An operator of heavy automated guided vehicles (AGVs) needs a steerable drive wheel unit. It bolts under a vehicle, carries part of its load, and drives and steers it. The vehicles move machine parts between halls, stop often and turn in narrow aisles, so the unit must also turn to a new heading while standing. Floors are dry, dusty concrete with joints, ramps and uneven slabs, at 5 to 40 °C.

The operator runs and repairs the vehicles himself. Tyres, chains or belts, bearings and motors will wear out, and he wants to change them under the jacked vehicle. This is a middle-priced product: sound, with no luxury. About 200 units a year are needed.

The maker is a machining and welding shop. It does not have hobs for every tooth size, and this volume does not pay for pressing or die-casting tools.

The chassis offers a flat ring face with 20 M10 screws on a 414 mm circle, round a 390 mm opening through which all leads must rise. The battery, motor controllers and vehicle control are on the vehicle.

| Need | Target or limit |
|---|---|
| Payload on the unit | 6,000 kg |
| Supply and motor output | 48 V, 4 kW in all |
| Speed with payload | at least 2.2 km/h |
| Lasting pull at the floor | at least 4.5 kN |
| Holding without power | 5% slope, with payload |
| Steering | at least 135° each way, also while standing |
| Floor tilt across the unit, with payload | at least 7° each way |
| Floor height change, with payload | at least 7 mm up and down |
| Height, unloaded | at most 450 mm |
| Circle swept in steering, at any tilt | at most 920 mm |
| Mass | at most 310 kg |
| Changing tyre, chain or belt, or motor | hand tools, unit left on the vehicle |

The designer's answer:

**What the floor has to carry**

Payload and unit together weigh about 6,280 kg, or 61.6 kN. Three cases size the structure:

- standing or driving under payload
- a shock over a joint, taken as 1.5 times the payload
- a floor so tilted that one side carries everything

Turning on the spot under load sizes the drives.

**Two wheels that steer by speed**

One wheel with a steering motor is the obvious layout. It would put 61.6 kN on one tread and grind it round on the spot. At twice the width, 200 mm, and a friction of 0.7, the scrub is about 0.7 × 61.6 × 0.2/4 = 2.2 kN·m, which needs a second motor and gearbox, for steering alone.

I use two wheels, 600 mm apart between centres, each with its own motor. Equal speeds drive, and unequal speeds swivel the unit under a slewing bearing. The wheels roll round the steering axis, so less of the motion is scrub.

Each wheel is 290 × 100 mm and carries 31 kN. The tread is cast polyurethane at 95 Shore A, 28 mm thick, on a ductile iron core. The compound is good for 3,200 kg at 2.5 km/h and sees about 3,140 kg, so almost no margin is left. Four rim grooves key the tread against scrub.

**Fitting two drives between the wheels**

A gearbox and motor are 165 + 184 = 349 mm long. Two of them end to end need 698 mm, and there are only 500 mm between the wheels' inner faces. So the drives lie across the frame, one ahead of the axle and one behind, 226 mm from it. The left half is the right half turned by 180°, so both use the same pieces.

A duplex chain of 19.05 mm pitch bridges the distance from 18 to 37 teeth. Spur gears would need an idler and a closed case.

The vehicle's skirts don't keep hands out of the chains under a jacked vehicle, so each chain runs in a cover. A rim of 3 mm sheet, welded to the side plate, closes the 56 mm between plate and wheel to a gap of 5 mm. It clears the chain by 4 mm and the floor by 18 mm. In front of the wheel, a flat lid on three M6 screws closes the rim.

Each motor gives 2 kW at 3,000 rpm, 6.4 N·m lasting and 16 N·m peak. The ratio is 8 × 4 × 37/18 = 65.8.

| At each wheel | Lasting | Peak |
|---|---|---|
| Torque, at 90% efficiency | 379 N·m | 947 N·m |
| Thrust at 145 mm radius | 2.6 kN | 6.5 kN |

Speed is 3,000/65.8 = 45.6 rpm, or 2.49 km/h. The gearbox sees 16 × 32 × 0.9 = 461 N·m at peak against 550 allowed. Braking reverses the losses, 16 × 32/0.9 = 569 N·m, so the motor controllers must cap it at 490 N·m, which also keeps the chain's pull in braking to 490/0.0549 = 8.9 kN. The chain pulls 947/0.1123 = 8.4 kN, 58 mm outside the gearbox face, so I buy a gearbox with tapered roller output bearings rated for 9 kN there.

Each wheel needs about 1.6 kN against scrub when the unit swivels (0.7 × 31 × 0.088/4, over 0.3 m) and 0.8 kN to roll, taken as 2.5% of its load. That nearly uses up the lasting thrust. A floor with more grip makes it peak duty for a few seconds.

**Keeping both wheels loaded**

On a rigid axle, a tilted slab would put the whole load on one tread that has no margin. So the frame rolls on two 40 mm pins that lie along the direction of travel, in greased bronze bushes.

Four stop blocks limit the roll to 14° when the springs are out. Under payload they touch at 10.6°, and at full spring travel at 7.9°. If one wheel then carries all, the springs run out, the frame tips on to 14°, and a pair of blocks bears about 59 × 300/178.5 = 99 kN flat on the disc, at some 66 MPa. The four screws that hold the spring preload then take (20 + 40)/4 = 15 kN each. Hard driving tips the frame on its pins: 13 kN × 293/219 adds 17 kN to one of them, which then sees 47 kN.

The roll stops set the disc's thickness, 20 mm. When one pair carries everything (50 kN × 21 mm a block, on a strip about 92 mm wide), the disc sees about 171 MPa. This takes the floor's push as square to the axle; a push straight up acts further out and adds about a quarter. The wider tread that the check below asks for moves the push another 25 mm out, which makes it 171 × 1.25 × 1.07 = 229 MPa. S355 of this thickness yields at 345 MPa. A 16 mm disc would see about 358 MPa and yield.

**Springs either side of the axle**

A hydraulic cylinder would level the load well, but gives the operator a pump, hoses and leaks. One large coil in the middle would have only 44 mm of height between the axle tube and the spring plate. Fourteen die springs of 282 N/mm stand in two rows, one on each side of the tube.

Together they give 3,950 N/mm. They are fitted 5 mm short, for a preload of 20 kN. The payload takes 10 mm of the 18 mm travel. The stop is reached at 23 × 3.95 = 91 kN, 1.5 times the payload, with the springs shortened by 18%.

The springs push up almost under the pivot blocks, but the lugs load the pins 33 mm further in. That bends the 16 mm plate by 29.5 kN × 33 mm, or 109 MPa beside its cable hole and 163 MPa in a shock, against 355 MPa at yield. Two 45 mm posts in bushes 100 mm long take the driving and steering forces. At peak swivel torque of 3.9 kN·m, each sees 3.9/0.234 = 17 kN. At peak I estimate 160 MPa at the root; fatigue at the undercut there has to be worked out, then tested.

**Frame and axle**

The frame is welded from S355 plate and bar. Side plates of 25 mm are joined by a 95 mm axle tube, two spring bars and a guide plate. The tube sees 30.8 kN × 118 mm = 3.6 kN·m, or 61 MPa. Each stub axle has 30.8 kN × 106 mm at the tube's mouth, 97 MPa in a 70 mm section. With one side carrying everything both double, and fatigue at the axle's pressed seat still needs a sum. The seats for axles and bushes are bored after welding, so weld distortion does not reach them.

**Turning, stopping and reading the angle**

A four-point ball slewing bearing takes load and tipping moment in one 54 mm piece. Its toothed outer ring bolts to the chassis. Two steel dogs meet at 150° each way. An absolute encoder reads the ring's teeth through a 17-tooth pinion. The motors' spring-applied brakes hold the wheels, and with them the steering.

**Making 200 a year**

Plates are laser-cut, and only working faces are milled. The chain rims are cut from sheet, bent and welded. The pivot blocks and lugs are flame-cut and milled all round. Pins, posts, axles and bushes are turned; the steel ones are ground where something runs or seats. The wheel core is sand-cast, which asks for draft in its recess and stock on its seats. Sprocket and pinion teeth are milled. Bearings, gearboxes, motors, chains, springs and encoders are bought.

**Leads**

Each drive has three phase leads, an encoder lead and a brake lead. They pass a clip on the spring plate and, with the steering encoder's lead, rise through the disc, whose lower edge is rounded to 4 mm. A loop above takes up the steering. The three kinds of signal plug do not fit each other's sockets.

**Assembly and repair**

The order is frame, bushes and axles, wheels, springs and spring plate, drives, chains and their lids. The turntable is built apart, lowered between the pivot blocks and pinned.

For a new tyre, the operator takes off the chain's lid, opens the chain, takes off the hub cap and locknut, and slides the wheel off. The rim stays: the wheel's sprocket passes through it, and draws a new chain round inside it. The tread is bonded, so he swaps the whole wheel. Two screws pull each gearbox plate outward to tension the chain; its 10 mm takes up about 2% of stretch.

The drive sprocket is shrunk on, to carry peak torque in both directions without play; its least grip, with the keyway, is still to be calculated. The price is heat and a puller when a gearbox comes out.

**Check against the brief**

| Target | Verdict |
|---|---|
| Payload 6,000 kg | met by calculation for standing and driving, fatigue aside; tread at its limit, its life and shocks to be tested |
| 48 V, 4 kW | met, two motors of 2 kW |
| 2.2 km/h | met, 2.49 km/h |
| Pull 4.5 kN | met, 5.2 kN |
| Hold on 5% | met: brakes give 2 × 10 × 65.8/0.145 = 9.1 kN, 3.1 kN needed |
| Steering 135° | met, 150°; swivelling under payload on a grippy floor to be tested, with the wider tread |
| Tilt 7° | angle met, 7.9° at full spring travel; load not met: the pins lie above the floor, so at 7° the lower tread carries about a tenth over its rated load |
| Height change 7 mm | travel met at the springs' nominal rate, 7.9 mm up and 10 mm down, but only 6.2 mm up if they are 10% soft, as their standard allows, so they must be sorted to 5%; load not met: fully up, each tread carries about 1.5 times its rated load |
| Height 450 mm | met, 411 mm |
| Swept circle 920 mm | met with this tread, about 880 mm at 14° of roll, at the corners of the chain lids; with the wider one about 920 mm, still to be checked |
| Mass 310 kg | met by estimate with these wheels, 284 kg; not met with wider ones of the same form, about 315 kg |
| Chassis face and opening | met, 20 M10 on 414 mm; the ring's seal, 382 mm across, fits the 390 mm opening |
| Repair in place | met for chain, motor and tyre, the last with a hook spanner and a dial gauge for the bearing play; a gearbox, which the target leaves out, needs heat and a puller; wheel bearings drive out with a drift once the wheel and its sprocket are off, but the slewing bearing needs the unit off the vehicle, which has to be put to the operator |
| Dust, 5 to 40 °C | hubs, posts and slewing bearing are sealed; tread rating and motor heat at 40 °C not shown, their makers must confirm them |
| Middle price | not costed |

With the floor 7 mm up, each wheel carries (61.6 + 7 × 3.95)/2 = 44.6 kN, or about 4,550 kg. If the floor also tilts by 7°, with the pins 276 mm up, the lower wheel carries 44.6 × (1 + 276 × tan 7°/300) = 49.6 kN, or about 5,060 kg. So the tread must become wider before release: 88 × 5,060/3,200 = 139 mm between its rounded edges, or 151 mm in all, if its load grows with its width. The chain lets it grow only outward, where it sweeps about 920 mm, with nothing to spare. Turning on the spot then takes 0.7 × 31 × 0.139/4/0.325 + 0.8 = 3.1 kN a wheel, which is always peak duty. The width has to be settled together with axle bending, mass and swept circle, and the new tread tested at full tilt and travel. Widened in their present form, the two wheels would add about 31 kg and bring the unit to 315 kg, so their cores have to be lightened as well.

One more weak spot remains. A shock during hard driving puts 63 kN on one pin and could make the disc yield locally; its stress above the lugs has to be calculated before the test, and the lugs' feet lengthened if it is too high. The model still has the 100 mm wide tread.

design.py (build123d, millimetres) builds the pieces and their assembly, and ends with product, the parts list, where each made piece names the folder of its shop programs. Its other words: bodies: what moves as one, the first standing still; joins: how the copies of a body hold; joints: a tree, each at 0 in the pose drawn; holds_by: the pair that keeps a setting, or hand, or load; stops: copies that meet at the end of a range; couples: gears, screws, belts and cables; springs: their two ends; cables: drawn only; order: each copy with the way it comes from, and how far; show: about six seconds of the product at work; stands: false if it is held, hung or bolted down; mounted: what a wall, door or bench holds; part_of: the larger machine; carries: the load of its use; yearly: how many are made in a year; spec: the ratings, loads, sizes and flows of such a product; drives: what moves each axis; tools: tool points with their payload; tolerances: datums, sizes and fits that matter, by piece. Part 1 of 3:

FILE: design.py
"""Differential steering drive unit for a heavy AGV: two chain-driven wheels on a sprung frame that rolls and swivels under a slewing bearing."""
from collections import namedtuple
from math import acos, atan2, cos, degrees, hypot, pi, radians, sin, tan

from build123d import *


Rollers = namedtuple("Rollers", "count d length r z tilt taper rib_r")  # of a tapered roller bearing, from the cone's back face

# ---- Fits, on diameter
PRESS = 0.06  # H7/t6
BUSH_PLAY = 0.15  # over the nominal bore; pressing in closes a bush by about 0.05
SLIP = 0.03  # H7/g6
CONE_SLIP, CUP_PRESS = 0.02, 0.04  # g6 and P7: the cones slide on the axle, so that the locknut can set them
HUB_SHRINK = 0.03  # the drive sprocket goes on the gearbox's k6 shaft at 250 C; an air blast then cools it, to spare the gearbox's seal
LIP = 0.5  # a seal's lip, drawn as it is when free
LEAD_IN = 1
BREAK = 0.5
PITCH = {3: 0.5, 4: 0.7, 5: 0.8, 6: 1, 8: 1.25, 10: 1.5, 12: 1.75}
TAP_DRILL = {3: 2.5, 4: 3.3, 5: 4.2, 6: 5, 8: 6.8, 10: 8.5, 12: 10.2}
CLEAR = {3: 3.4, 4: 4.5, 5: 5.5, 6: 6.6, 8: 9, 10: 11, 12: 13.5}
CAP_HEAD = {3: (5.5, 2.5), 4: (7, 3), 5: (8.5, 4), 6: (10, 5), 8: (13, 6), 10: (16, 8), 12: (18, 10)}  # ISO 4762: head, key
BUTTON_HEAD = {5: (9.5, 3), 8: (14, 5), 10: (17.5, 6)}  # ISO 7380: head, key
SUNK_HEAD = {10: (22.4, 6)}  # ISO 10642: head, key
WASHER = {8: (8.4, 16, 1.6), 10: (10.5, 20, 2), 12: (13, 24, 2.5)}  # ISO 7089: bore, outside, thickness
UNDERCUT_R, UNDERCUT_DEPTH, UNDERCUT_W = 1.2, 0.4, 4.5  # DIN 509 E, under the flanges of posts and pins
NIPPLE_D, NIPPLE_FLATS, NIPPLE_PITCH, NIPPLE_L = 10, 11, 1, 6  # DIN 71412 A, on every post and pin
GREASE_WAY_D, GREASE_THREAD_L, GREASE_CROSS_D, GREASE_DEPTH = 9, 9, 4, 1

# ---- Frame
WHEEL_D = 290
AXLE_Z = WHEEL_D / 2
FRAME_X = 169  # inner face of a side plate
FRAME_Y = 165
SIDE_T = 25
SIDE_REACH = 315
SIDE_BOTTOM, SIDE_TOP = 51, 261
SIDE_CHAMFER = 3
STOP_BLOCK_T, STOP_BLOCK_L, STOP_BLOCK_INSET, STOP_BLOCK_Y = 15, 50, 2, 112
STOP_BLOCK_X = FRAME_X + STOP_BLOCK_INSET + STOP_BLOCK_T / 2
TUBE_D, TUBE_BORE, TUBE_SPIGOT = 95, 65, 90
TUBE_PLAY = 0.6
SEAT_W, SEAT_H, SEAT_TOP, SEAT_DEPTH = 45, 40, 120, 3
GUIDE_PLATE_Z, GUIDE_PLATE_T = 207, 12
GUIDE_BLOCK_W, GUIDE_BLOCK_H, GUIDE_BLOCK_FLOOR, GUIDE_RELIEF_D, GUIDE_VENT_D = 70, 138, 16, 48, 5
GUIDE_SPIGOT_D, GUIDE_SPIGOT_H, GUIDE_SPIGOT_PLAY = 64, 10, 0.5
CABLE_WAY_D = 120
CABLE_EDGE_R = 4
CLIP_D, CLIP_W, CLIP_LINING, CLIP_TAB_T, CLIP_REACH = 22, 15, 2.5, 1.6, 21  # DIN 3016
CLIP_X, CLIP_Y = 120, 15

# ---- Suspension
TRAVEL = 18
SPRINGS, SPRING_STEP = 7, 48
SPRING_Y = FRAME_Y - SEAT_W / 2
SPRING_D, SPRING_BORE, SPRING_WIRE, SPRING_PITCH = 30, 15, 7, 10
SPRING_FREE, SPRING_RATE = 125, 282  # mm and N/mm: JIS B 5012, extra heavy; the payload shortens it by 12%, the bump stop by 18% of the 20% allowed
SPRING_POCKET_D, SPRING_HOLE_D = 31, 33
SPRING_Z = SEAT_TOP - SEAT_DEPTH
SPRING_PLATE_Z = GUIDE_PLATE_Z + GUIDE_PLATE_T + TRAVEL
SPRING_FITTED = SPRING_PLATE_Z - SPRING_Z
SPRING_PLATE_W, SPRING_PLATE_T, SPRING_PLATE_CHAMFER = 330, 16, 9
SADDLE_Z = SPRING_PLATE_Z + SPRING_PLATE_T
POST_X, POST_Y = 80, -(FRAME_Y - SEAT_W - GUIDE_BLOCK_W / 2)
POST_D, POST_L = 45, 143
POST_FEED = 77  # from the flange to the grease's way out, which stays in the bush's chamber over the whole travel
POST_FLANGE_D, POST_FLANGE_T, POST_PCD, POST_SCREWS = 86, 15, 66, 6
GUIDE_BUSH_D, GUIDE_BUSH_L, GUIDE_CHAMBER_L, GUIDE_SEAT_L = 52, 100, 40, 107
GUIDE_BUSH_Z = GUIDE_PLATE_Z + GUIDE_SPIGOT_H - GUIDE_SEAT_L
WIPER_W = 4
LIMIT_X, LIMIT_Y = 134, 110
SLEEVE_D, SLEEVE_BORE, SLEEVE_HOLE_D = 18, 12.5, 19.5
SLEEVE_L = TRAVEL + SPRING_PLATE_T

# ---- Roll pivot
ROLL = 14  # degrees each way until the stop blocks meet the disc; with the payload on the springs they touch at about 11
PIVOT_Z = 293
PIVOT_H = PIVOT_Z - SADDLE_Z
BLOCK_L, BLOCK_T, BLOCK_FOOT, BLOCK_ARCH_R, BLOCK_BLEND_R, BLOCK_CHAMFER = 232, 32, 25, 36, 25, 3
BLOCK_Y = FRAME_Y - BLOCK_T / 2
BLOCK_SCREW_X = (-103, -75, 75, 103)
DOWEL_D, DOWEL_SLIP_D, DOWEL_L, DOWEL_X, DOWEL_DEPTH = 8, 8.05, 24, 48, 12
PIN_D, PIN_L, PIN_HEAD_D, PIN_HEAD_T, PIN_PCD = 40, 76, 66, 5, 54
PIVOT_BUSH_D, BUSH_FLANGE_D, BUSH_FLANGE_T, BUSH_GROOVE_W, PIVOT_END_PLAY = 48, 60, 3, 5, 0.4
LUG_L, LUG_T, LUG_FOOT, LUG_ARCH_R, LUG_BLEND_R = 160, 40, 22, 35, 12
LUG_FACE_Y = FRAME_Y - BLOCK_T - PIVOT_END_PLAY - BUSH_FLANGE_T
LUG_Y = LUG_FACE_Y - LUG_T / 2
LUG_SCREW_X = 64
LUG_DOWEL_X, DISC_DOWEL_DEPTH = 36, 10

# ---- Turntable and slewing bearing
STEER = 150  # degrees each way
DISC_D, DISC_T, DISC_Z = 480, 20, 337
DISC_TOP = DISC_Z + DISC_T
LUG_H = DISC_Z - PIVOT_Z
STOP_BLOCK_H = PIVOT_Z - SIDE_TOP + (LUG_H - STOP_BLOCK_X * sin(radians(ROLL))) / cos(radians(ROLL))
SPIGOT_H, SPIGOT_WALL, SPIGOT_PLAY = 6, 5, 0.2
RING_BORE, INNER_RING_D, INNER_RING_H, INNER_PCD = 300, 370, 54, 326
OUTER_RING_BORE, OUTER_RING_Z, OUTER_RING_H, OUTER_PCD = 374, 366, 38, 414
RING_HOLES, INNER_HOLE_START, RING_HOLE_SINK = 20, 9, 0.8
LIFT_HOLE_D, LIFT_HOLE_START = 13, 27
MODULE, RING_TEETH = 3.25, 138
BALLS, BALL_D, BALL_PCD = 45, 20, 372
BALL_Z = OUTER_RING_Z + OUTER_RING_H / 2
RACE_R = BALL_D / 2 + 0.02
PLUG_D, PLUG_ANGLE = 26, 216
NIPPLE_ANGLES, NIPPLE_SEAT = (270, 342), 1.5
DOG_R, DOG_T, DOG_ANGLE = (190, 222), 8, 45  # the steering stops: one under the toothed ring, one opposite on the disc
DOG_SPAN = 180 - STEER
FLAG_ANGLE, FLAG_FROM, FLAG_TO, FLAG_W, FLAG_T = 230, 224, 298, 45, 5
FLAG_SCREW_R, FLAG_SCREW_SPAN = 233, 28

# ---- Steering encoder
ENCODER_ANGLE = 105
PINION_TEETH, PINION_FACE, PINION_BACKLASH = 17, 11, 0.3
PINION_Z, PINION_HUB_D, PINION_HUB_L, PINION_SCREW_Z = 341, 18, 26, 6
ENCODER_R = MODULE * (RING_TEETH + PINION_TEETH) / 2
ENCODER_D, ENCODER_L, ENCODER_PILOT, ENCODER_PCD = 38, 40, 20, 30
ENCODER_SHAFT_D, ENCODER_SHAFT_L, ENCODER_FLAT = 6, 22, 2.5
BRACKET_W, BRACKET_T, BRACKET_FROM, BRACKET_SCREW_R = 44, 5, 188, (198, 218)

# ---- Wheel; heights are along the axle, from the wheel's inner face
WHEEL_X, WHEEL_W, TREAD_EDGE_R = 250, 100, 6
CORE_D = 234
CORE_POCKET_R, CORE_POCKET_DEPTH, CORE_DRAFT = (79, 103), 46, 2
RIM_GROOVE_ZS, RIM_GROOVE_W, RIM_GROOVE_DEPTH = (20, 40, 60, 80), 6, 2  # they key the tread against the scrub of steering
BEARING_BORE, BEARING_D, BEARING_T, CONE_W, CUP_W = 60, 110, 23.75, 22, 19  # ISO 355, 30212
INNER_BEARING_Z, OUTER_BEARING_Z, CORE_SHOULDER_D = 15, 93, 98  # back faces of the cones
WHEEL_ROLLERS = Rollers(count=19, d=11, length=15, r=43.5, z=12.5, tilt=13, taper=2, rib_r=42)
CUP_SEAT_D, CAP_SPIGOT_D, SPROCKET_SPIGOT_D = BEARING_D - CUP_PRESS, BEARING_D - 0.15, BEARING_D - 0.3
SEAL_BORE, SEAL_W, SEAL_Z = 80, 10, 3  # DIN 3760
NUT_D, NUT_T, TAB_WASHER_D, TAB_WASHER_T = 80, 11, 86, 1.5  # DIN 981 KM12 and DIN 5406 MB12
TAB_SLOT_W, TAB_SLOT_FLOOR = 8, 26.5
AXLE_PLUG_D, AXLE_PLUG_L, AXLE_SHOULDER_D, AXLE_END, AXLE_SCREW_X = 70, 85, 70, 109, 135
AXLE_STAND = WHEEL_X - FRAME_X - SIDE_T  # from the tube's mouth to the wheel
AXLE_SPOT_D, AXLE_SPOT_Z, AXLE_GROOVE_W, AXLE_GROOVE_D = 20, 46, 14, 58
CAP_FLANGE_D, CAP_FLANGE_T, CAP_D, CAP_H, CAP_PCD, CAP_SCREWS, CAP_SCREW_START = 156, 7, 104, 21, 128, 6, 48
CAP_MARK_D = 5
CAP_BORE, CAP_WALL, CAP_SPIGOT_L = 92, 5, 9
O_RING_BORE, O_RING_CORD, O_GROOVE_D, O_GROOVE_W, O_GROOVE_Z = 104, 3, 105.2, 4, -4.5

# ---- Chain drive: ISO 606 12B-2
CHAIN_PITCH, CHAIN_ROLLER_D, CHAIN_INNER_W, STRAND_STEP = 19.05, 12.07, 11.68, 19.46
CHAIN_PLATE_H, CHAIN_PLATE_T, CHAIN_PIN_D, CHAIN_PIN_L = 16, 1.85, 5.72, 42.2
CHAIN_X, CHAIN_SAG = 227, 4
WHEEL_TEETH, DRIVE_TEETH = 37, 18
WHEEL_WRAP, DRIVE_WRAP, SPAN_LINKS = 22, 8, 11  # links on each sprocket and in each span
TOOTH_W, TOOTH_H, TOOTH_CHAMFER, TOOTH_SEAT_R, TOOTH_FLANK_R, TOOTH_SEAT_ANGLE = 10.8, 4.8, 1.5, 6.15, 30, 124
SPROCKET_W = STRAND_STEP + TOOTH_W
SPROCKET_HUB_D, SPROCKET_BORE, SPROCKET_RECESS_D, SPROCKET_WEB, SPROCKET_PCD, SPROCKET_SCREWS = 170, 90, 180, 15, 136, 8
DRIVE_HUB_D, END_WASHER_D, END_WASHER_T = 56, 70, 5
DRIVE_Y, DRIVE_Z = 226, 151
CHAIN_ANGLE = degrees(atan2(DRIVE_Z - AXLE_Z, DRIVE_Y))
MOUNT_W, MOUNT_H, MOUNT_T, MOUNT_R = 120, 180, 18, 10
MOUNT_SCREW_X, MOUNT_SCREW_Y, TENSION_SPAN, TENSION_DEPTH = 43, 78, 64, 10
MOUNT_SCREW_CLEAR_X = -10  # one clamp screw stands nearer the middle, where a key passes under the chain
SLACKEN, TIGHTEN = 4, 10  # the gearbox plate's travel
MOUNT_RELIEF_W, MOUNT_RELIEF_DEPTH = 6, 1  # along its inner edge, which slides past the ends of the seat bar and the guide plate
POCKET_FROM, POCKET_TO, POCKET_PLAY, POCKET_R, WINDOW_D = 161, 302, 1, 10.5, 64
COVER_T, COVER_R, COVER_FLAT, COVER_END, COVER_TOE, COVER_LAP = 3, 124, 40, 305, -84, 6  # the chain's cover, about the axle
COVER_H, COVER_WHEEL_H, COVER_WHEEL_R = 66, 51, 150  # from the side plate's outer face; the rim is lower where the wheel stands before it
LID_LUG_W, LID_LUG_L, LID_SPOTS = 12, 14, [(150, 118), (299, 100), (299, -70)]

# ---- Gearbox; heights are from its mounting face toward the motor
GEARBOX_W, GEARBOX_CORNER_D, GEARBOX_PILOT, GEARBOX_PCD, GEARBOX_FOOT = 105, 138, 80, 120, 10
HOUSING_END, FLANGE_END, RING_GEAR_END, BARREL_END, MOTOR_Z = 49, 65, 96, 135, 165
BARREL_D, BARREL_RIM_D, BARREL_RIM_H = 94, 98, 1.5
PRY_NOTCH, PRY_NOTCH_X = (8, 2, 3), -10
SHAFT_D, SHAFT_SHOULDER, SHAFT_L = 32, 12, 60
KEY_W, KEY_H, KEY_L, KEY_SEAT, KEYWAY_TO = 10, 8, 56, 5, 19.3  # DIN 6885 A
RING_GEAR_D, INPUT_SUN_D, OUTPUT_SUN_D, MESH_GAP = 84, 12, 28, 0.2  # pitch circles
INPUT_STAGE_Z, OUTPUT_STAGE_Z, PLANET_PIN_D = (80, 94), (50, 70), 10
INPUT_PLANETS, OUTPUT_PLANETS = 3, 4
INPUT_RATIO, OUTPUT_RATIO = 1 + RING_GEAR_D / INPUT_SUN_D, 1 + RING_GEAR_D / OUTPUT_SUN_D
OUTPUT_BORE, OUTPUT_BEARING_D, OUTPUT_BEARING_T, OUTPUT_CUP_W = 40, 68, 19, 14.5  # ISO 355, 32008, back to back for the chain's overhung pull
OUTPUT_BEARING_Z, OUTPUT_SEAL_Z, OUTPUT_SEAL_W = (-2, 40), -10, 5.5  # back faces of the cones, and the seal
OUTPUT_ROLLERS = Rollers(count=21, d=6.8, length=12, r=27, z=10.5, tilt=12.5, taper=1.5, rib_r=26.5)
INPUT_BEARING, INPUT_BEARING_Z = (30, 55, 13), 110  # 6006

# ---- Motor; heights are from its mounting face rearward
MOTOR_W, MOTOR_PILOT, MOTOR_PCD, MOTOR_SHAFT_D, MOTOR_SHAFT_L = 110, 95, 130, 19, 40  # 110 servo flange
MOTOR_FLANGE_T, MOTOR_BODY_END, SHIELD_END, BRAKE_END, MOTOR_END = 12, 120, 146, 176, 184
MOTOR_NOTCH, BRAKE_D, END_PLATE_D = 37, 100, 106
MOTOR_DIMPLE_D, MOTOR_DIMPLE_Z = 4, 56
CASE_SCREW_SEAT_D, CASE_SCREW_SINK, SHIELD_SCREW_AT, END_PLATE_PCD, END_PLATE_STARTS = 7.5, 4.5, (48, 29), 92, (22, 47)
SHIELD_SCREW_L, END_PLATE_SCREW_L, CASE_THREAD_L = 30, 12, 11
STATOR_D, STATOR_BORE, STATOR_Z, ROTOR_D, SLOTS = 98, 57, (30, 102), 56, 12
MOTOR_BEARING, MOTOR_BEARING_Z = (20, 47, 14), (4, 120)  # 6204
GLAND_D, GLAND_H, PHASE_D, SIGNAL_D = 14, 20, 9, 6
PHASE_GLANDS = {"yellow": (-7, 109), "green": (-21, 135), "blue": (5, 135)}  # across and along the motor's top
ENCODER_LEAD, BRAKE_LEAD_ANGLE, BRAKE_LEAD_Z = (6, 138), 55, 169
PLUG_R = 7.5
MOTOR_TORQUE, MOTOR_PEAK, MOTOR_RPM, EFFICIENCY = 6.4, 16, 3000, 0.9  # N m
RATIO = INPUT_RATIO * OUTPUT_RATIO * WHEEL_TEETH / DRIVE_TEETH
PAYLOAD = 6000  # kg

ON_FACE = (Align.CENTER, Align.CENTER, Align.MIN)


# ---- Outlines and features that several pieces share

def polar(r, angle):
    return r * cos(radians(angle)), r * sin(radians(angle))


def bolt_circle(pcd, count, start=0):
    return [polar(pcd / 2, start + 360 * i / count) for i in range(count)]


def four_corners(x, y):
    return [(x, y), (-x, y), (-x, -y), (x, -y)]


def chamfered(corners):
    """Plain points from (r, z) corners; a third number is that corner's chamfer."""
    points = []
    for i, (r, z, *size) in enumerate(corners):
        for other in (corners[i - 1], corners[(i + 1) % len(corners)]) if size else ():
            share = size[0] / hypot(other[0] - r, other[1] - z)
            points.append((r + (other[0] - r) * share, z + (other[1] - z) * share))
        if not size:
            points.append((r, z))
    return points


def half_section(corners):
    with BuildSketch(Plane.XZ) as section:
        Polygon(*chamfered(corners), align=None)
    return section.sketch


def ring_section(bore, outside, z0, z1):
    return half_section([(bore / 2, z0), (outside / 2, z0), (outside / 2, z1), (bore / 2, z1)])


def blind_thread(d, depth):
    """A tapped hole at the current locations, drilled three pitches deeper."""
    Hole(d / 2, depth)
    Hole(TAP_DRILL[d] / 2, depth + 3 * PITCH[d])


def spur_outline(teeth, backlash):
    """Involute teeth of 20 degrees, the first on +x."""
    r = MODULE * teeth / 2
    base, tip, root = r * cos(radians(20)), r + MODULE, r - 1.25 * MODULE
    involute = lambda radius: tan(a := acos(min(base / radius, 1))) - a
    half = lambda radius: degrees((pi * MODULE / 2 - backlash) / (2 * r) + involute(r) - involute(radius))
    foot = max(base, root)
    with BuildSketch() as tooth:
        with BuildLine():
            for side in (-1, 1):
                ThreePointArc(*[polar(q, side * half(q)) for q in (foot, (foot + tip) / 2, tip)])
            Line(polar(tip, -half(tip)), polar(tip, half(tip)))
            Polyline(*[polar(q, side * half(foot)) for q, side in ((foot, -1), (root - 1, -1), (root - 1, 1), (foot, 1))])
        make_face()
    with BuildSketch() as gear:
        Circle(root)
        with PolarLocations(0, teeth):
            add(tooth.sketch)
    return gear.sketch


def pitch_radius(teeth):
    return CHAIN_PITCH / 2 / sin(pi / teeth)


def tooth_gap(teeth):
    """One gap of an ISO 606 sprocket, on +x: a roller seat and two flanks that run out past the tips."""
    r, seat = pitch_radius(teeth), TOOTH_SEAT_ANGLE / 2
    flank = lambda turn: Vector(r, 0) + Vector(polar(TOOTH_SEAT_R + TOOTH_FLANK_R, 180 - seat)) - Vector(polar(TOOTH_FLANK_R, 180 - seat + turn))
    upper = [flank(turn) for turn in (0, 10, 20)]
    lower = [Vector(p.X, -p.Y) for p in upper]
    with BuildSketch() as gap:
        with BuildLine():
            ThreePointArc(lower[0], (r - TOOTH_SEAT_R, 0), upper[0])
            ThreePointArc(*upper)
            ThreePointArc(*lower)
            Line(upper[-1], lower[-1])
        make_face()
    return gap.sketch


def tooth_rows(teeth, z):
    """The turned outline of two rows of teeth from height z up, with the groove that the chain's plates run in."""
    tip, groove = pitch_radius(teeth) + TOOTH_H, pitch_radius(teeth) - 10
    row = lambda z0: [(tip, z0, TOOTH_CHAMFER), (tip, z0 + TOOTH_W, TOOTH_CHAMFER)]
    return [*row(z), (groove, z + TOOTH_W), (groove, z + STRAND_STEP), *row(z + STRAND_STEP)]


def bush_profile(bore, outside, length):
    return [(bore / 2, 0, BREAK), (outside / 2, 0, BREAK), (outside / 2, length, BREAK), (bore / 2, length, BREAK)]


def grease_groove(bore, middle, width):
    """Corners for a bush's bore, downward."""
    top, bottom, floor = middle + width / 2, middle - width / 2, bore + GREASE_DEPTH
    return [(bore, top), (floor, top), (floor, bottom), (bore, bottom)]


def grease_way(top, feed):
    """In a post or pin: the nipple's thread, a hole down the axis, and a cross hole to the sides that carry least"""
    with Locations((0, 0, top)):
        Hole(NIPPLE_D / 2, GREASE_THREAD_L)
        Hole(GREASE_WAY_D / 2, top + feed + GREASE_CROSS_D)
    with Locations(Plane.YZ), Locations((0, -feed)):
        Hole(GREASE_CROSS_D / 2)


SPRING_XS = [SPRING_STEP * (i - SPRINGS // 2) for i in range(SPRINGS)]
SPRING_SPOTS = [(x, side * SPRING_Y) for side in (-1, 1) for x in SPRING_XS]
POST_SPOTS = [(POST_X, POST_Y), (-POST_X, -POST_Y)]
POST_HOLES = bolt_circle(POST_PCD, POST_SCREWS, 180 / POST_SCREWS)
POST_SCREW_SPOTS = [(x + u, y + v) for x, y in POST_SPOTS for u, v in POST_HOLES]
CLIP_SPOTS = [(CLIP_X, CLIP_Y), (-CLIP_X, -CLIP_Y)]
LIMIT_SPOTS = four_corners(LIMIT_X, LIMIT_Y)
BLOCK_SCREW_SPOTS = [(x, side * BLOCK_Y) for side in (-1, 1) for x in BLOCK_SCREW_X]
DOWEL_SPOTS = four_corners(DOWEL_X, BLOCK_Y)
LUG_SCREW_SPOTS, LUG_DOWEL_SPOTS = four_corners(LUG_SCREW_X, LUG_Y), four_corners(LUG_DOWEL_X, LUG_Y)
PIN_SCREW_SPOTS = bolt_circle(PIN_PCD, 3, 90)
INNER_SCREW_SPOTS = bolt_circle(INNER_PCD, RING_HOLES, INNER_HOLE_START)
OUTER_SCREW_SPOTS = bolt_circle(OUTER_PCD, RING_HOLES)
DOG_HOLES, DOG_SCREW_SPOTS = ([polar(OUTER_PCD / 2, middle + side * 180 / RING_HOLES) for side in (-1, 1)] for middle in (0, DOG_ANGLE + 180))
FLAG_HOLES = [(FLAG_SCREW_R, side * FLAG_SCREW_SPAN / 2) for side in (-1, 1)]
FLAG_SCREW_SPOTS = [polar(hypot(x, y), FLAG_ANGLE + degrees(atan2(y, x))) for x, y in FLAG_HOLES]
BRACKET_SCREW_SPOTS = [polar(r, ENCODER_ANGLE) for r in BRACKET_SCREW_R]
ENCODER_SCREW_SPOTS = bolt_circle(ENCODER_PCD, 3)
CAP_SCREW_SPOTS = bolt_circle(CAP_PCD, CAP_SCREWS, CAP_SCREW_START)
SPROCKET_SCREW_SPOTS = bolt_circle(SPROCKET_PCD, SPROCKET_SCREWS, CHAIN_ANGLE)
GEARBOX_SCREW_SPOTS = bolt_circle(GEARBOX_PCD, 4, 45)
MOTOR_SCREW_SPOTS = bolt_circle(MOTOR_PCD, 4, 45)
SHIELD_SCREW_SPOTS = [*four_corners(*SHIELD_SCREW_AT), *four_corners(*SHIELD_SCREW_AT[::-1])]
END_PLATE_SCREW_SPOTS = [spot for start in END_PLATE_STARTS for spot in bolt_circle(END_PLATE_PCD, 3, start)]
MOUNT_SCREW_SPOTS = [(MOUNT_SCREW_X, MOUNT_SCREW_Y), (-MOUNT_SCREW_X, MOUNT_SCREW_Y), (MOUNT_SCREW_CLEAR_X, -MOUNT_SCREW_Y), (MOUNT_SCREW_X, -MOUNT_SCREW_Y)]
TENSION_YS = (-TENSION_SPAN / 2, TENSION_SPAN / 2)
DRIVE_UP = DRIVE_Z - AXLE_Z
SLOT_X = DRIVE_Y + (TIGHTEN - SLACKEN) / 2
SLOT_SPOTS = [(SLOT_X + x, DRIVE_UP + y) for x, y in MOUNT_SCREW_SPOTS]


# ---- Welded frame

def side_outline():
    with BuildSketch() as outline:
        with Locations((-FRAME_Y, SIDE_BOTTOM - AXLE_Z)):
            Rectangle(FRAME_Y + SIDE_REACH, SIDE_TOP - SIDE_BOTTOM, align=Align.MIN)
        chamfer(outline.vertices(), SIDE_CHAMFER)
    return outline.sketch


def make_side_plate():
    """About the axle, on its inner face; the gearbox plate slides in the pocket."""
    with BuildPart() as plate:
        extrude(side_outline(), SIDE_T)
        Hole(TUBE_SPIGOT / 2)
        with BuildSketch():
            with Locations(((POCKET_FROM + POCKET_TO) / 2, DRIVE_UP)):
                RectangleRounded(POCKET_TO - POCKET_FROM, MOUNT_H + POCKET_PLAY, POCKET_R)
        extrude(amount=MOUNT_T, mode=Mode.SUBTRACT)
        with BuildSketch():
            with Locations((SLOT_X, DRIVE_UP)):
                SlotCenterToCenter(SLACKEN + TIGHTEN, WINDOW_D)
            with Locations(*SLOT_SPOTS):
                SlotCenterToCenter(SLACKEN + TIGHTEN, CLEAR[10])
        extrude(amount=SIDE_T, mode=Mode.SUBTRACT)
        with Locations(Plane.YZ.offset(SIDE_REACH)), Locations(*[(DRIVE_UP + y, TENSION_DEPTH) for y in TENSION_YS]):
            Hole(CLEAR[8] / 2, SIDE_REACH - POCKET_TO)
    return plate.part


def axle_tube_profile():
    end, seat = FRAME_X + SIDE_T, FRAME_X + SIDE_T - AXLE_PLUG_L - 2
    spigot = (TUBE_SPIGOT - TUBE_PLAY) / 2
    half = [(TUBE_D / 2, FRAME_X), (spigot, FRAME_X), (spigot, end, LEAD_IN), (AXLE_PLUG_D / 2, end, LEAD_IN), (AXLE_PLUG_D / 2, seat), (TUBE_BORE / 2, seat)]
    return half + [(r, -z, *size) for r, z, *size in reversed(half)]


def make_axle_tube():
    """Keeps both stub axles in line"""
    with BuildPart() as tube:
        revolve(half_section(axle_tube_profile()))
        with Locations(Plane.XZ.offset(TUBE_D / 2)), Locations((0, -AXLE_SCREW_X), (0, AXLE_SCREW_X)):
            CounterBoreHole(12 / 2, AXLE_SPOT_D / 2, TUBE_D / 2 - AXLE_SPOT_Z, TUBE_D / 2)
    return tube.part


def make_seat_bar():
    with BuildPart() as bar:
        Box(2 * FRAME_X, SEAT_W, SEAT_H, align=(Align.CENTER, Align.CENTER, Align.MAX))
        with Locations(*[(x, 0) for x in SPRING_XS]):
            Hole(SPRING_POCKET_D / 2, SEAT_DEPTH)
    return bar.part


def guide_plate_outline():
    with BuildSketch() as outline:
        Rectangle(2 * FRAME_X, 2 * FRAME_Y)
        Circle(CABLE_WAY_D / 2, mode=Mode.SUBTRACT)
        with Locations(*SPRING_SPOTS):
            Circle(SPRING_HOLE_D / 2, mode=Mode.SUBTRACT)
        with Locations(*POST_SPOTS):
            Circle((GUIDE_SPIGOT_D + GUIDE_SPIGOT_PLAY) / 2, mode=Mode.SUBTRACT)
    return outline.sketch


def make_guide_plate():
    """Ties the side plates, keeps the springs upright and is the bump stop."""
    with BuildPart() as plate:
        extrude(guide_plate_outline(), GUIDE_PLATE_T)
        with Locations(*LIMIT_SPOTS):
            Hole(12 / 2)
    return plate.part


GUIDE_RELIEF_L = GUIDE_SPIGOT_H + GUIDE_BLOCK_H - GUIDE_BLOCK_FLOOR


def make_guide_block():
    """Its spigot places it in the guide plate. The floor keeps dirt out; air and spent grease leave by the vent"""
    with BuildPart() as block:
        Box(GUIDE_BLOCK_W, GUIDE_BLOCK_W, GUIDE_BLOCK_H, align=(Align.CENTER, Align.CENTER, Align.MAX))
        revolve(half_section([(0, 0), (GUIDE_SPIGOT_D / 2, 0), (GUIDE_SPIGOT_D / 2, GUIDE_SPIGOT_H, LEAD_IN), (0, GUIDE_SPIGOT_H)]))
        with Locations((0, 0, GUIDE_SPIGOT_H)):
            CounterSinkHole(GUIDE_BUSH_D / 2, GUIDE_BUSH_D / 2 + LEAD_IN, GUIDE_SEAT_L, counter_sink_angle=90)
            Hole(GUIDE_RELIEF_D / 2, GUIDE_RELIEF_L)
            Hole(GUIDE_VENT_D / 2)
    return block.part


def make_stop_block():
    """The roll stop: its sloping top bears flat on the disc, under the slewing bearing. Three of the four are clear of holes; the fourth partly covers a dog screw's hole"""
    half, fall = STOP_BLOCK_T / 2, STOP_BLOCK_T / 2 * tan(radians(ROLL))
    with BuildPart() as block:
        with BuildSketch(Plane.XZ):
            Polygon((-half, 0), (half, 0), (half, STOP_BLOCK_H - fall), (-half, STOP_BLOCK_H + fall), align=None)
        extrude(amount=STOP_BLOCK_L / 2, both=True)
    return block.part


# ---- Suspension

def guide_bush_profile():
    return [*bush_profile(POST_D + BUSH_PLAY, GUIDE_BUSH_D + PRESS, GUIDE_BUSH_L), *grease_groove((POST_D + BUSH_PLAY) / 2, GUIDE_BUSH_L / 2, GUIDE_CHAMBER_L)]


def make_guide_bush():
    """Bears on a land at each end, with a chamber for grease between them"""
    with BuildPart() as bush:
        revolve(half_section(guide_bush_profile()))
    return bush.part


def make_wiper():
    lip, heel, outside = POST_D / 2 - LIP / 2, POST_D / 2 + 1, GUIDE_BUSH_D / 2
    with BuildPart() as wiper:
        revolve(half_section([(heel, 0), (outside, 0), (outside, WIPER_W), (outside - 1, WIPER_W), (outside - 1.5, WIPER_W / 2), (lip + 0.8, WIPER_W), (lip, WIPER_W - 0.5), (heel, 1)]))
    return wiper.part


def headed_pin_profile(d, length, head_d, head_t):
    """A ground shank under a flange, with an undercut for the grinding wheel."""
    r, neck = d / 2, d / 2 - UNDERCUT_DEPTH
    return [(0, -length), (r, -length, 1.5), (r, -UNDERCUT_W), (neck, 1.5 - UNDERCUT_W), (neck, 0), (head_d / 2, 0, BREAK), (head_d / 2, head_t, LEAD_IN), (0, head_t)]


def headed_pin_section(profile):
    with BuildSketch(Plane.XZ) as section:
        Polygon(*chamfered(profile), align=None)
        fillet(section.vertices().sort_by_distance((*profile[4], 0))[0], UNDERCUT_R)
    return section.sketch


def guide_post_profile():
    return headed_pin_profile(POST_D - SLIP, POST_L, POST_FLANGE_D, POST_FLANGE_T)


def make_guide_post():
    with BuildPart() as post:
        revolve(headed_pin_section(guide_post_profile()))
        with Locations(*POST_HOLES):
            Hole(CLEAR[10] / 2)
        grease_way(POST_FLANGE_T, POST_FEED)
    return post.part


def limit_sleeve_profile():
    return [(SLEEVE_BORE / 2, 0), (SLEEVE_D / 2, 0, BREAK), (SLEEVE_D / 2, SLEEVE_L, BREAK), (SLEEVE_BORE / 2, SLEEVE_L)]


def make_limit_sleeve():
    with BuildPart() as sleeve:
        revolve(half_section(limit_sleeve_profile()))
    return sleeve.part


def make_spring():
    """A die spring at its fitted length, ends closed and ground."""
    r, width = (SPRING_D + SPRING_BORE) / 4, (SPRING_D - SPRING_BORE) / 2
    with BuildPart() as spring:
        with BuildLine():
            Helix(SPRING_PITCH, SPRING_FITTED - SPRING_WIRE - 2, r, center=(0, 0, SPRING_WIRE / 2 + 1))
        with BuildSketch(Plane.XZ):
            with Locations((r, SPRING_WIRE / 2 + 1)):
                RectangleRounded(width - 0.4, SPRING_WIRE, 2.5)
        sweep(is_frenet=True)
        for z in (0, SPRING_FITTED - 4):
            revolve(ring_section(SPRING_BORE, SPRING_D, z, z + 4))
    return spring.part


def spring_plate_outline():
    with BuildSketch() as outline:
        Rectangle(SPRING_PLATE_W, 2 * FRAME_Y)
        chamfer(outline.vertices(), SPRING_PLATE_CHAMFER)
        Circle(CABLE_WAY_D / 2, mode=Mode.SUBTRACT)
        with Locations(*LIMIT_SPOTS):
            Circle(SLEEVE_HOLE_D / 2, mode=Mode.SUBTRACT)
    return outline.sketch


def make_spring_plate():
    with BuildPart() as plate:
        extrude(spring_plate_outline(), SPRING_PLATE_T)
        with Locations(Plane.XY.offset(SPRING_PLATE_T)):
            with Locations(*POST_SPOTS):
                CounterSinkHole(POST_D / 2, POST_D / 2 + LEAD_IN, counter_sink_angle=90)
            for spots, d in ((POST_SCREW_SPOTS, 10), (BLOCK_SCREW_SPOTS, 12), (CLIP_SPOTS, 6)):
                with Locations(*spots):
                    Hole(d / 2)
            with Locations(*DOWEL_SPOTS):
                Hole(DOWEL_D / 2, DOWEL_L - DOWEL_DEPTH)
    return plate.part


def make_cable_clip():
    """About its screw; in the vehicle it holds one drive's leads, which pass along y"""
    r = CLIP_D / 2 + CLIP_LINING
    with BuildPart() as clip:
        with BuildSketch():
            Circle(CLIP_W / 2)
            Rectangle(CLIP_REACH, CLIP_W, align=(Align.MIN, Align.CENTER))
            Circle(CLEAR[6] / 2, mode=Mode.SUBTRACT)
        extrude(amount=CLIP_TAB_T)
        with BuildSketch(Plane.XZ):
            with Locations((CLIP_REACH, r)):
                Circle(r)
                Circle(CLIP_D / 2, mode=Mode.SUBTRACT)
        extrude(amount=CLIP_W / 2, both=True)
    return clip.part


# ---- Roll pivot

def pillow_outline(length, foot, height, arch_r, blend_r):
    """An arch about the pin, on a foot that stands height below it."""
    with BuildSketch() as outline:
        with Locations((0, -height)):
            Rectangle(length, foot, align=(Align.CENTER, Align.MIN))
        chamfer(outline.vertices().group_by(Axis.Y)[-1], BLOCK_CHAMFER)
        Circle(arch_r)
        fillet([v for v in outline.vertices() if abs(v.X) < arch_r and abs(v.Y - foot + height) < 0.01], blend_r)
    return outline.sketch


def pivot_block_outline():
    return pillow_outline(BLOCK_L, BLOCK_FOOT, PIVOT_H, BLOCK_ARCH_R, BLOCK_BLEND_R)


def pivot_lug_outline():
    return pillow_outline(LUG_L, LUG_FOOT, LUG_H, LUG_ARCH_R, LUG_BLEND_R)


PIN_THREAD_L = 13
PIN_FEED = FRAME_Y - LUG_Y
BLOCK_DOWEL_DEPTH, LUG_DOWEL_DEPTH = DOWEL_DEPTH + 2, DOWEL_L - DISC_DOWEL_DEPTH + 2


def make_pivot_block():
    """About the pin, with its outer face on z = 0."""
    with BuildPart() as block:
        extrude(pivot_block_outline(), -BLOCK_T)
        CounterSinkHole(PIN_D / 2, PIN_D / 2 + LEAD_IN, counter_sink_angle=90)
        with Locations(*PIN_SCREW_SPOTS):
            blind_thread(5, PIN_THREAD_L)
        with Locations(Plane.XZ.offset(PIVOT_H)):
            with Locations(*[(x, -BLOCK_T / 2) for x in BLOCK_SCREW_X]):
                Hole(CLEAR[12] / 2)
            with Locations((-DOWEL_X, -BLOCK_T / 2), (DOWEL_X, -BLOCK_T / 2)):
                Hole(DOWEL_SLIP_D / 2, BLOCK_DOWEL_DEPTH)
    return block.part


def pivot_pin_profile():
    return headed_pin_profile(PIN_D - SLIP, PIN_L, PIN_HEAD_D, PIN_HEAD_T)


def make_pivot_pin():
    with BuildPart() as pin:
        revolve(headed_pin_section(pivot_pin_profile()))
        with Locations(*PIN_SCREW_SPOTS):
            Hole(CLEAR[5] / 2)
        grease_way(PIN_HEAD_T, PIN_FEED)
    return pin.part


def make_pivot_lug():
    """About the pin, with the face for the bush's flange on z = 0; it hangs from the disc by its foot"""
    with BuildPart() as lug:
        extrude(pivot_lug_outline(), -LUG_T)
        CounterSinkHole(PIVOT_BUSH_D / 2, PIVOT_BUSH_D / 2 + LEAD_IN, counter_sink_angle=90)
        with Locations(Plane.XZ.offset(LUG_H)):
            with Locations((-LUG_SCREW_X, -LUG_T / 2), (LUG_SCREW_X, -LUG_T / 2)):
                Hole(CLEAR[12] / 2)
            with Locations((-LUG_DOWEL_X, -LUG_T / 2), (LUG_DOWEL_X, -LUG_T / 2)):
                Hole(DOWEL_SLIP_D / 2, LUG_DOWEL_DEPTH)
    return lug.part


def pivot_bush_profile():
    bore, outside = (PIN_D + BUSH_PLAY) / 2, (PIVOT_BUSH_D + PRESS) / 2
    return [(bore, -LUG_T, BREAK), (outside, -LUG_T, BREAK), (outside, 0), (BUSH_FLANGE_D / 2, 0), (BUSH_FLANGE_D / 2, BUSH_FLANGE_T, BREAK), (bore, BUSH_FLANGE_T, LEAD_IN),
            *grease_groove(bore, -LUG_T / 2, BUSH_GROOVE_W)]


def make_pivot_bush():
    with BuildPart() as bush:
        revolve(half_section(pivot_bush_profile()))
    return bush.part


# ---- Turntable

SPIGOT_D = RING_BORE - SPIGOT_PLAY
SPIGOT_BORE = RING_BORE - 2 * SPIGOT_WALL


def make_disc():
    """Its spigot centres the inner ring of the slewing bearing; the leads bend over the rounded lower edge of its hole."""
    top = DISC_T + SPIGOT_H
    with BuildPart() as disc:
        revolve(half_section([(CABLE_WAY_D / 2, 0), (DISC_D / 2, 0), (DISC_D / 2, DISC_T, LEAD_IN), (SPIGOT_D / 2, DISC_T), (SPIGOT_D / 2, top, LEAD_IN),
                              (SPIGOT_BORE / 2, top), (SPIGOT_BORE / 2, DISC_T), (CABLE_WAY_D / 2, DISC_T, LEAD_IN)]))
        fillet(disc.edges().group_by(Axis.Z)[0].sort_by(SortBy.LENGTH)[0], CABLE_EDGE_R)
        with Locations(Plane.XY.offset(DISC_T)):
            for spots, d in ((INNER_SCREW_SPOTS, CLEAR[10]), (FLAG_SCREW_SPOTS, 5), (BRACKET_SCREW_SPOTS, 6), (DOG_SCREW_SPOTS, 10), (LUG_SCREW_SPOTS, 12)):
                with Locations(*spots):
                    Hole(d / 2)
        with Locations(*LUG_DOWEL_SPOTS):
            Hole(DOWEL_D / 2, DISC_DOWEL_DEPTH)
    return disc.part


def dog_outline():
    with BuildSketch() as outline:
        with BuildLine():
            arcs = [CenterArc((0, 0), r, -DOG_SPAN / 2, DOG_SPAN) for r in DOG_R]
            for end in (0, 1):
                Line(arcs[0] @ end, arcs[1] @ end)
        make_face()
    return outline.sketch


def make_stop_dog():
    """About the steering axis; two of them meet end face on end face."""
    with BuildPart() as dog:
        extrude(dog_outline(), DOG_T, dir=(0, 0, 1))
        with Locations(*[(x, y, DOG_T) for x, y in DOG_HOLES]):
            CounterSinkHole(CLEAR[10] / 2, SUNK_HEAD[10][0] / 2, counter_sink_angle=90)
    return dog.part


def flag_outline():
    with BuildSketch() as outline:
        with Locations((FLAG_FROM, 0)):
            RectangleRounded(FLAG_TO - FLAG_FROM, FLAG_W, 2, align=(Align.MIN, Align.CENTER))
        with Locations(*FLAG_HOLES):
            Circle(CLEAR[5] / 2, mode=Mode.SUBTRACT)
    return outline.sketch


def make_flag():
    with BuildPart() as flag:
        extrude(flag_outline(), FLAG_T)
    return flag.part


def bracket_outline():
    with BuildSketch() as outline:
        with Locations((BRACKET_FROM - ENCODER_R, 0)):
            RectangleRounded(ENCODER_R - BRACKET_FROM + BRACKET_W / 2, BRACKET_W, 6, align=(Align.MIN, Align.CENTER))
        Circle(ENCODER_PILOT / 2 + 0.2, mode=Mode.SUBTRACT)
        with Locations(*[(r - ENCODER_R, 0) for r in BRACKET_SCREW_R]):
            Circle(CLEAR[6] / 2, mode=Mode.SUBTRACT)
    return outline.sketch


def make_encoder_bracket():
    with BuildPart() as bracket:
        extrude(bracket_outline(), BRACKET_T)
        with Locations(*ENCODER_SCREW_SPOTS):
            Hole(CLEAR[3] / 2)
    return bracket.part


def pinion_profile():
    tip, top = MODULE * (PINION_TEETH / 2 + 1), PINION_HUB_L + PINION_FACE
    bore = ENCODER_SHAFT_D / 2
    return [(bore, 0, BREAK), (PINION_HUB_D / 2, 0, BREAK), (PINION_HUB_D / 2, PINION_HUB_L), (tip, PINION_HUB_L), (tip, top), (bore, top)]


def make_pinion():
    with BuildPart() as pinion:
        revolve(half_section(pinion_profile()))
        extrude(spur_outline(PINION_TEETH, PINION_BACKLASH), PINION_HUB_L + PINION_FACE, mode=Mode.INTERSECT)
        with Locations(Plane.YZ.offset(PINION_HUB_D / 2)), Locations((0, PINION_SCREW_Z)):
            Hole(4 / 2, PINION_HUB_D / 2)
    return pinion.part


def make_encoder():
    with BuildPart() as body:
        revolve(half_section([(0, -ENCODER_L), (ENCODER_D / 2, -ENCODER_L, 2), (ENCODER_D / 2, 0), (ENCODER_PILOT / 2, 0), (ENCODER_PILOT / 2, BRACKET_T, BREAK), (0, BRACKET_T)]))
        with Locations((0, 0, BRACKET_T)):
            Hole(ENCODER_SHAFT_D / 2, 20)
        with Locations(*ENCODER_SCREW_SPOTS):
            Hole(3 / 2, 7)
        with Locations(Plane.YZ.offset(ENCODER_D / 2 - 2)), Locations((0, 12 - ENCODER_L)):
            Cylinder(6, 14, align=ON_FACE)  # cable gland
            Cylinder(SIGNAL_D / 2, 14, align=ON_FACE, mode=Mode.SUBTRACT)
    return body.part


def make_encoder_shaft():
    with BuildPart() as shaft:
        revolve(half_section([(0, BRACKET_T - 20), ((ENCODER_SHAFT_D - 0.01) / 2, BRACKET_T - 20), ((ENCODER_SHAFT_D - 0.01) / 2, ENCODER_SHAFT_L, BREAK), (0, ENCODER_SHAFT_L)]))
        with Locations((ENCODER_FLAT, 0, BRACKET_T + 3)):
            Box(2, ENCODER_SHAFT_D, ENCODER_SHAFT_L, align=(Align.MIN, Align.CENTER, Align.MIN), mode=Mode.SUBTRACT)
    return shaft.part


# ---- Slewing bearing, bought to order; its parts are drawn about the ball circle

RING_TOP = OUTER_RING_H / 2
INNER_BOTTOM = DISC_TOP - BALL_Z
INNER_TOP = INNER_BOTTOM + INNER_RING_H
UPPER_SEAL = [(INNER_RING_D / 2 - 2, RING_TOP + 3), (INNER_RING_D / 2 + 1, RING_TOP + 3), (INNER_RING_D / 2 + 4, RING_TOP - LIP), (INNER_RING_D / 2 + 6, RING_TOP - LIP),
              (INNER_RING_D / 2 + 2, RING_TOP + 5), (INNER_RING_D / 2 - 2, RING_TOP + 5)]
LOWER_SEAL = [(INNER_RING_D / 2 - LIP, -RING_TOP + 1), (OUTER_RING_BORE / 2 + 3, -RING_TOP + 2), (OUTER_RING_BORE / 2 + 3, -RING_TOP + 4), (INNER_RING_D / 2 - LIP, -RING_TOP + 3)]


def radial(angle, r):
    """A plane at radius r whose normal points at the steering axis."""
    return Plane(origin=polar(r, angle), x_dir=(0, 0, 1), z_dir=polar(-1, angle))


def make_toothed_ring():
    """Bolts to the chassis by 20 x M10 on 414, right through; the chassis is open over the raised inner ring and its seal."""
    with BuildPart() as ring:
        with BuildSketch(Plane.XY.offset(-RING_TOP)):
            add(spur_outline(RING_TEETH, 0), rotation=ENCODER_ANGLE + 180 / RING_TEETH)
            Circle(OUTER_RING_BORE / 2, mode=Mode.SUBTRACT)
        extrude(amount=OUTER_RING_H)
        for spots, d in ((OUTER_SCREW_SPOTS, 10), (bolt_circle(OUTER_PCD, 4, LIFT_HOLE_START), LIFT_HOLE_D)):
            with Locations((0, 0, RING_TOP)), Locations(*spots):
                CounterSinkHole(d / 2, d / 2 + RING_HOLE_SINK, counter_sink_angle=90)
        Torus(BALL_PCD / 2, RACE_R, mode=Mode.SUBTRACT)
        revolve(half_section(LOWER_SEAL), mode=Mode.SUBTRACT)
    return ring.part


def make_inner_ring():
    with BuildPart() as ring:
        revolve(half_section([(RING_BORE / 2, INNER_BOTTOM, LEAD_IN), (INNER_RING_D / 2, INNER_BOTTOM, LEAD_IN), (INNER_RING_D / 2, INNER_TOP, LEAD_IN), (RING_BORE / 2, INNER_TOP, LEAD_IN)]))
        Torus(BALL_PCD / 2, RACE_R, mode=Mode.SUBTRACT)
        revolve(half_section(UPPER_SEAL), mode=Mode.SUBTRACT)
        with Locations((0, 0, INNER_TOP)), Locations(*INNER_SCREW_SPOTS):
            CounterSinkHole(10 / 2, 10 / 2 + RING_HOLE_SINK, counter_sink_angle=90)
        with Locations(radial(PLUG_ANGLE, RING_BORE / 2)):  # the ball filling plug, sunk in the bore, and its pulling hole
            Hole(PLUG_D / 2, 2)
            Hole(4, 10)
        for angle in NIPPLE_ANGLES:
            with Locations(radial(angle, RING_BORE / 2)):
                CounterBoreHole(3, 6, NIPPLE_SEAT, 9)
                Hole(1.5, (BALL_PCD - RING_BORE) / 2)
    return ring.part


def make_ball():
    with BuildPart() as ball:
        Sphere(BALL_D / 2)
    return ball.part


def make_ball_spacer():
    step = BALL_PCD / 2 * sin(pi / BALLS)
    with BuildPart() as spacer:
        Cylinder(BALL_D / 2 - 1.5, 2 * step - 11)
        with Locations((0, 0, -step), (0, 0, step)):
            Sphere(BALL_D / 2 + 0.05, mode=Mode.SUBTRACT)
    return spacer.part


def make_ring_seal(section):
    with BuildPart() as seal:
        revolve(half_section(section))
    return seal.part


def make_grease_nipple(d, flats):
    """DIN 71412 A."""
    with BuildPart() as nipple:
        revolve(half_section([(1, -NIPPLE_L), (d / 2, -NIPPLE_L), (d / 2, 0), (2.4, 4), (2.4, 7), (3.25, 8), (3.25, 9), (2, 11), (1, 11)]))
        with BuildSketch():
            RegularPolygon(flats / 2, 6, major_radius=False)
            Circle(1, mode=Mode.SUBTRACT)
        extrude(amount=4)
    return nipple.part


# ---- Wheel

AXLE_THREAD_FROM = OUTER_BEARING_Z + 1
AXLE_THREAD_PITCH = 2
AXLE_RELIEF, AXLE_RELIEF_D = (AXLE_THREAD_FROM - 2 * AXLE_THREAD_PITCH, AXLE_THREAD_FROM), 57
AXLE_NECK = (INNER_BEARING_Z + CONE_W + 1, OUTER_BEARING_Z - CONE_W - 2)
AXLE_GROOVE_Z = (AXLE_SCREW_X - WHEEL_X - AXLE_GROOVE_W / 2, AXLE_SCREW_X - WHEEL_X + AXLE_GROOVE_W / 2)
TAB_SLOT_FROM = OUTER_BEARING_Z - 6


def stub_axle_profile():
    plug, seat, land = (AXLE_PLUG_D + PRESS) / 2, (BEARING_BORE - CONE_SLIP) / 2, INNER_BEARING_Z - 1
    neck, (n0, n1), (r0, r1) = BEARING_BORE / 2 - 0.5, AXLE_NECK, AXLE_RELIEF
    return [(0, -AXLE_STAND - AXLE_PLUG_L), (plug, -AXLE_STAND - AXLE_PLUG_L, 2), (plug, -AXLE_STAND), (SEAL_BORE / 2, -AXLE_STAND, BREAK), (SEAL_BORE / 2, land, 1.5),
            (AXLE_SHOULDER_D / 2, land), (AXLE_SHOULDER_D / 2, INNER_BEARING_Z), (seat, INNER_BEARING_Z), (seat, n0), (neck, n0 + 2), (neck, n1 - 2), (seat, n1), (seat, r0),
            (AXLE_RELIEF_D / 2, r0), (AXLE_RELIEF_D / 2, r1), (BEARING_BORE / 2, r1), (BEARING_BORE / 2, AXLE_END, 1.5), (0, AXLE_END)]


def make_stub_axle():
    """Pressed into the axle tube at any angle: the tube's screw stands in a groove that runs all round. M60 x 2 for the locknut"""
    with BuildPart() as axle:
        revolve(half_section(stub_axle_profile()))
        revolve(ring_section(AXLE_GROOVE_D, SEAL_BORE, *AXLE_GROOVE_Z), mode=Mode.SUBTRACT)
        with BuildSketch(Plane.XZ.offset(TAB_SLOT_FLOOR)):
            with Locations((0, AXLE_END)):
                SlotOverall(2 * (AXLE_END - TAB_SLOT_FROM), TAB_SLOT_W, rotation=90)
        extrude(amount=5, mode=Mode.SUBTRACT)
    return axle.part


CORE_THREAD_L = 20

def core_profile():
    seat, shoulder = CUP_SEAT_D / 2, CORE_SHOULDER_D / 2
    inner, outer = INNER_BEARING_Z + BEARING_T, OUTER_BEARING_Z - BEARING_T
    return [(seat, 0, LEAD_IN), (CORE_D / 2, 0), (CORE_D / 2, WHEEL_W), (seat, WHEEL_W, 1.5), (seat, outer), (shoulder, outer), (shoulder, inner), (seat, inner)]


def core_pocket():
    """The cast recess in the wheel's inner face."""
    (r0, r1), lean = CORE_POCKET_R, CORE_POCKET_DEPTH * tan(radians(CORE_DRAFT))
    with BuildSketch(Plane.XZ) as pocket:
        Polygon((r0 - lean, -CORE_POCKET_DEPTH), (r1 + lean, -CORE_POCKET_DEPTH), (r1 - lean, CORE_POCKET_DEPTH), (r0 + lean, CORE_POCKET_DEPTH), align=None)
        fillet(pocket.vertices().group_by(Axis.Y)[-1], 8)
    return pocket.sketch


def rim_grooves():
    with BuildSketch(Plane.XZ) as grooves:
        with Locations(*[(CORE_D / 2, z) for z in RIM_GROOVE_ZS]):
            Rectangle(RIM_GROOVE_DEPTH, RIM_GROOVE_W, align=(Align.MAX, Align.CENTER))
    return grooves.sketch


def make_wheel_core():
    with BuildPart() as core:
        revolve(half_section(core_profile()))
        revolve(core_pocket(), mode=Mode.SUBTRACT)
        revolve(rim_grooves(), mode=Mode.SUBTRACT)
        with Locations(*[Location(spot, (180, 0, 0)) for spot in SPROCKET_SCREW_SPOTS]):
            blind_thread(10, CORE_THREAD_L)
        with Locations(*[(x, y, WHEEL_W) for x, y in CAP_SCREW_SPOTS]):
            blind_thread(8, CORE_THREAD_L)
    return core.part


def make_tread():
    """Bonded to the grooved, blasted and primed rim of the core."""
    with BuildPart() as tread:
        revolve(ring_section(CORE_D, WHEEL_D, 0, WHEEL_W))
        fillet([e for e in tread.edges().filter_by(GeomType.CIRCLE) if e.radius > CORE_D / 2 + 1], TREAD_EDGE_R)
        revolve(rim_grooves())
    return tread.part


def hub_cap_profile():
    spigot, groove = CAP_SPIGOT_D / 2, O_GROOVE_D / 2
    z0, z1 = O_GROOVE_Z - O_GROOVE_W / 2, O_GROOVE_Z + O_GROOVE_W / 2
    return [(0, CAP_H - CAP_WALL), (CAP_BORE / 2, CAP_H - CAP_WALL), (CAP_BORE / 2, -CAP_SPIGOT_L, BREAK), (spigot, -CAP_SPIGOT_L, LEAD_IN), (spigot, z0), (groove, z0), (groove, z1),
            (spigot, z1), (spigot, 0), (CAP_FLANGE_D / 2, 0), (CAP_FLANGE_D / 2, CAP_FLANGE_T, BREAK), (CAP_D / 2, CAP_FLANGE_T), (CAP_D / 2, CAP_H, LEAD_IN), (0, CAP_H)]


def make_hub_cap():
    with BuildPart() as cap:
        revolve(half_section(hub_cap_profile()))
        with Locations(*CAP_SCREW_SPOTS):
            Hole(CLEAR[8] / 2)
        with Locations((0, 0, CAP_H)):
            Cone(0, CAP_MARK_D / 2, CAP_MARK_D / 2, align=(Align.CENTER, Align.CENTER, Align.MAX), mode=Mode.SUBTRACT)
    return cap.part


def make_o_ring():
    with BuildPart() as ring:
        Torus((O_RING_BORE + O_RING_CORD) / 2, O_RING_CORD / 2)
    return ring.part


def raceway(rollers, side, z):
    """The radius at height z of the cone's (-1) or the cup's (1) raceway."""
    slope = radians(rollers.tilt + side * rollers.taper)
    return rollers.r + side * rollers.d / 2 * cos(radians(rollers.taper)) / cos(slope) - (z - rollers.z) * tan(slope)


def make_bearing_cone(bore, width, rollers):
    """The back face is on z = 0."""
    race = lambda z: raceway(rollers, -1, z) - 0.02
    with BuildPart() as cone:
        revolve(half_section([(bore / 2, 0, 1), (rollers.rib_r, 0), (rollers.rib_r, 3), (race(3), 3), (race(width), width), (bore / 2, width, 1)]))
    return cone.part


def make_bearing_rollers(rollers):
    """In their cage, which stays with the cone."""
    swell, lean = rollers.length / 2 * tan(radians(rollers.taper)), Location((0, 0, rollers.z), (0, -rollers.tilt, 0))
    with BuildPart() as cage:
        with BuildSketch(Plane.XZ):
            with Locations((rollers.r + rollers.d / 6, rollers.z)):
                Rectangle(1, rollers.length + 3, rotation=rollers.tilt)
        revolve()
        with PolarLocations(rollers.r, rollers.count), Locations(lean):
            Cone(rollers.d / 2 + swell, rollers.d / 2 - swell, rollers.length)
    return cage.part


def make_bearing_cup(outside, back, width, rollers):
    front, race = back - width, lambda z: raceway(rollers, 1, z) + 0.02
    with BuildPart() as cup:
        revolve(half_section([(race(front), front), (outside / 2, front, BREAK), (outside / 2, back, 1), (race(back), back)]))
    return cup.part


def make_lip_seal(bore, outside, width):
    r0, r1 = bore / 2, outside / 2
    with BuildPart() as seal:
        revolve(half_section([(r0 + 1, 0), (r1, 0), (r1, width), (r1 - 2, width), (r1 - 2, 2), (r0 + 3, 2), (r0 + 3, width - 1), (r0 + 1, width - 1), (r0 - LIP, width - 3), (r0 + 1, 2)]))
    return seal.part


def make_locknut():
    """Sets the wheel's bearings: drawn up while the wheel is turned, then eased to 0.03 to 0.1 of end play by dial gauge. The tab washer locks it in steps of 0.03."""
    with BuildPart() as nut:
        revolve(half_section([(BEARING_BORE / 2, 0), (36.5, 0), (NUT_D / 2, 2), (NUT_D / 2, NUT_T, BREAK), (BEARING_BORE / 2, NUT_T)]))
        with PolarLocations(NUT_D / 2, 4):
            Box(6, 7, NUT_T, align=ON_FACE, mode=Mode.SUBTRACT)
    return nut.part
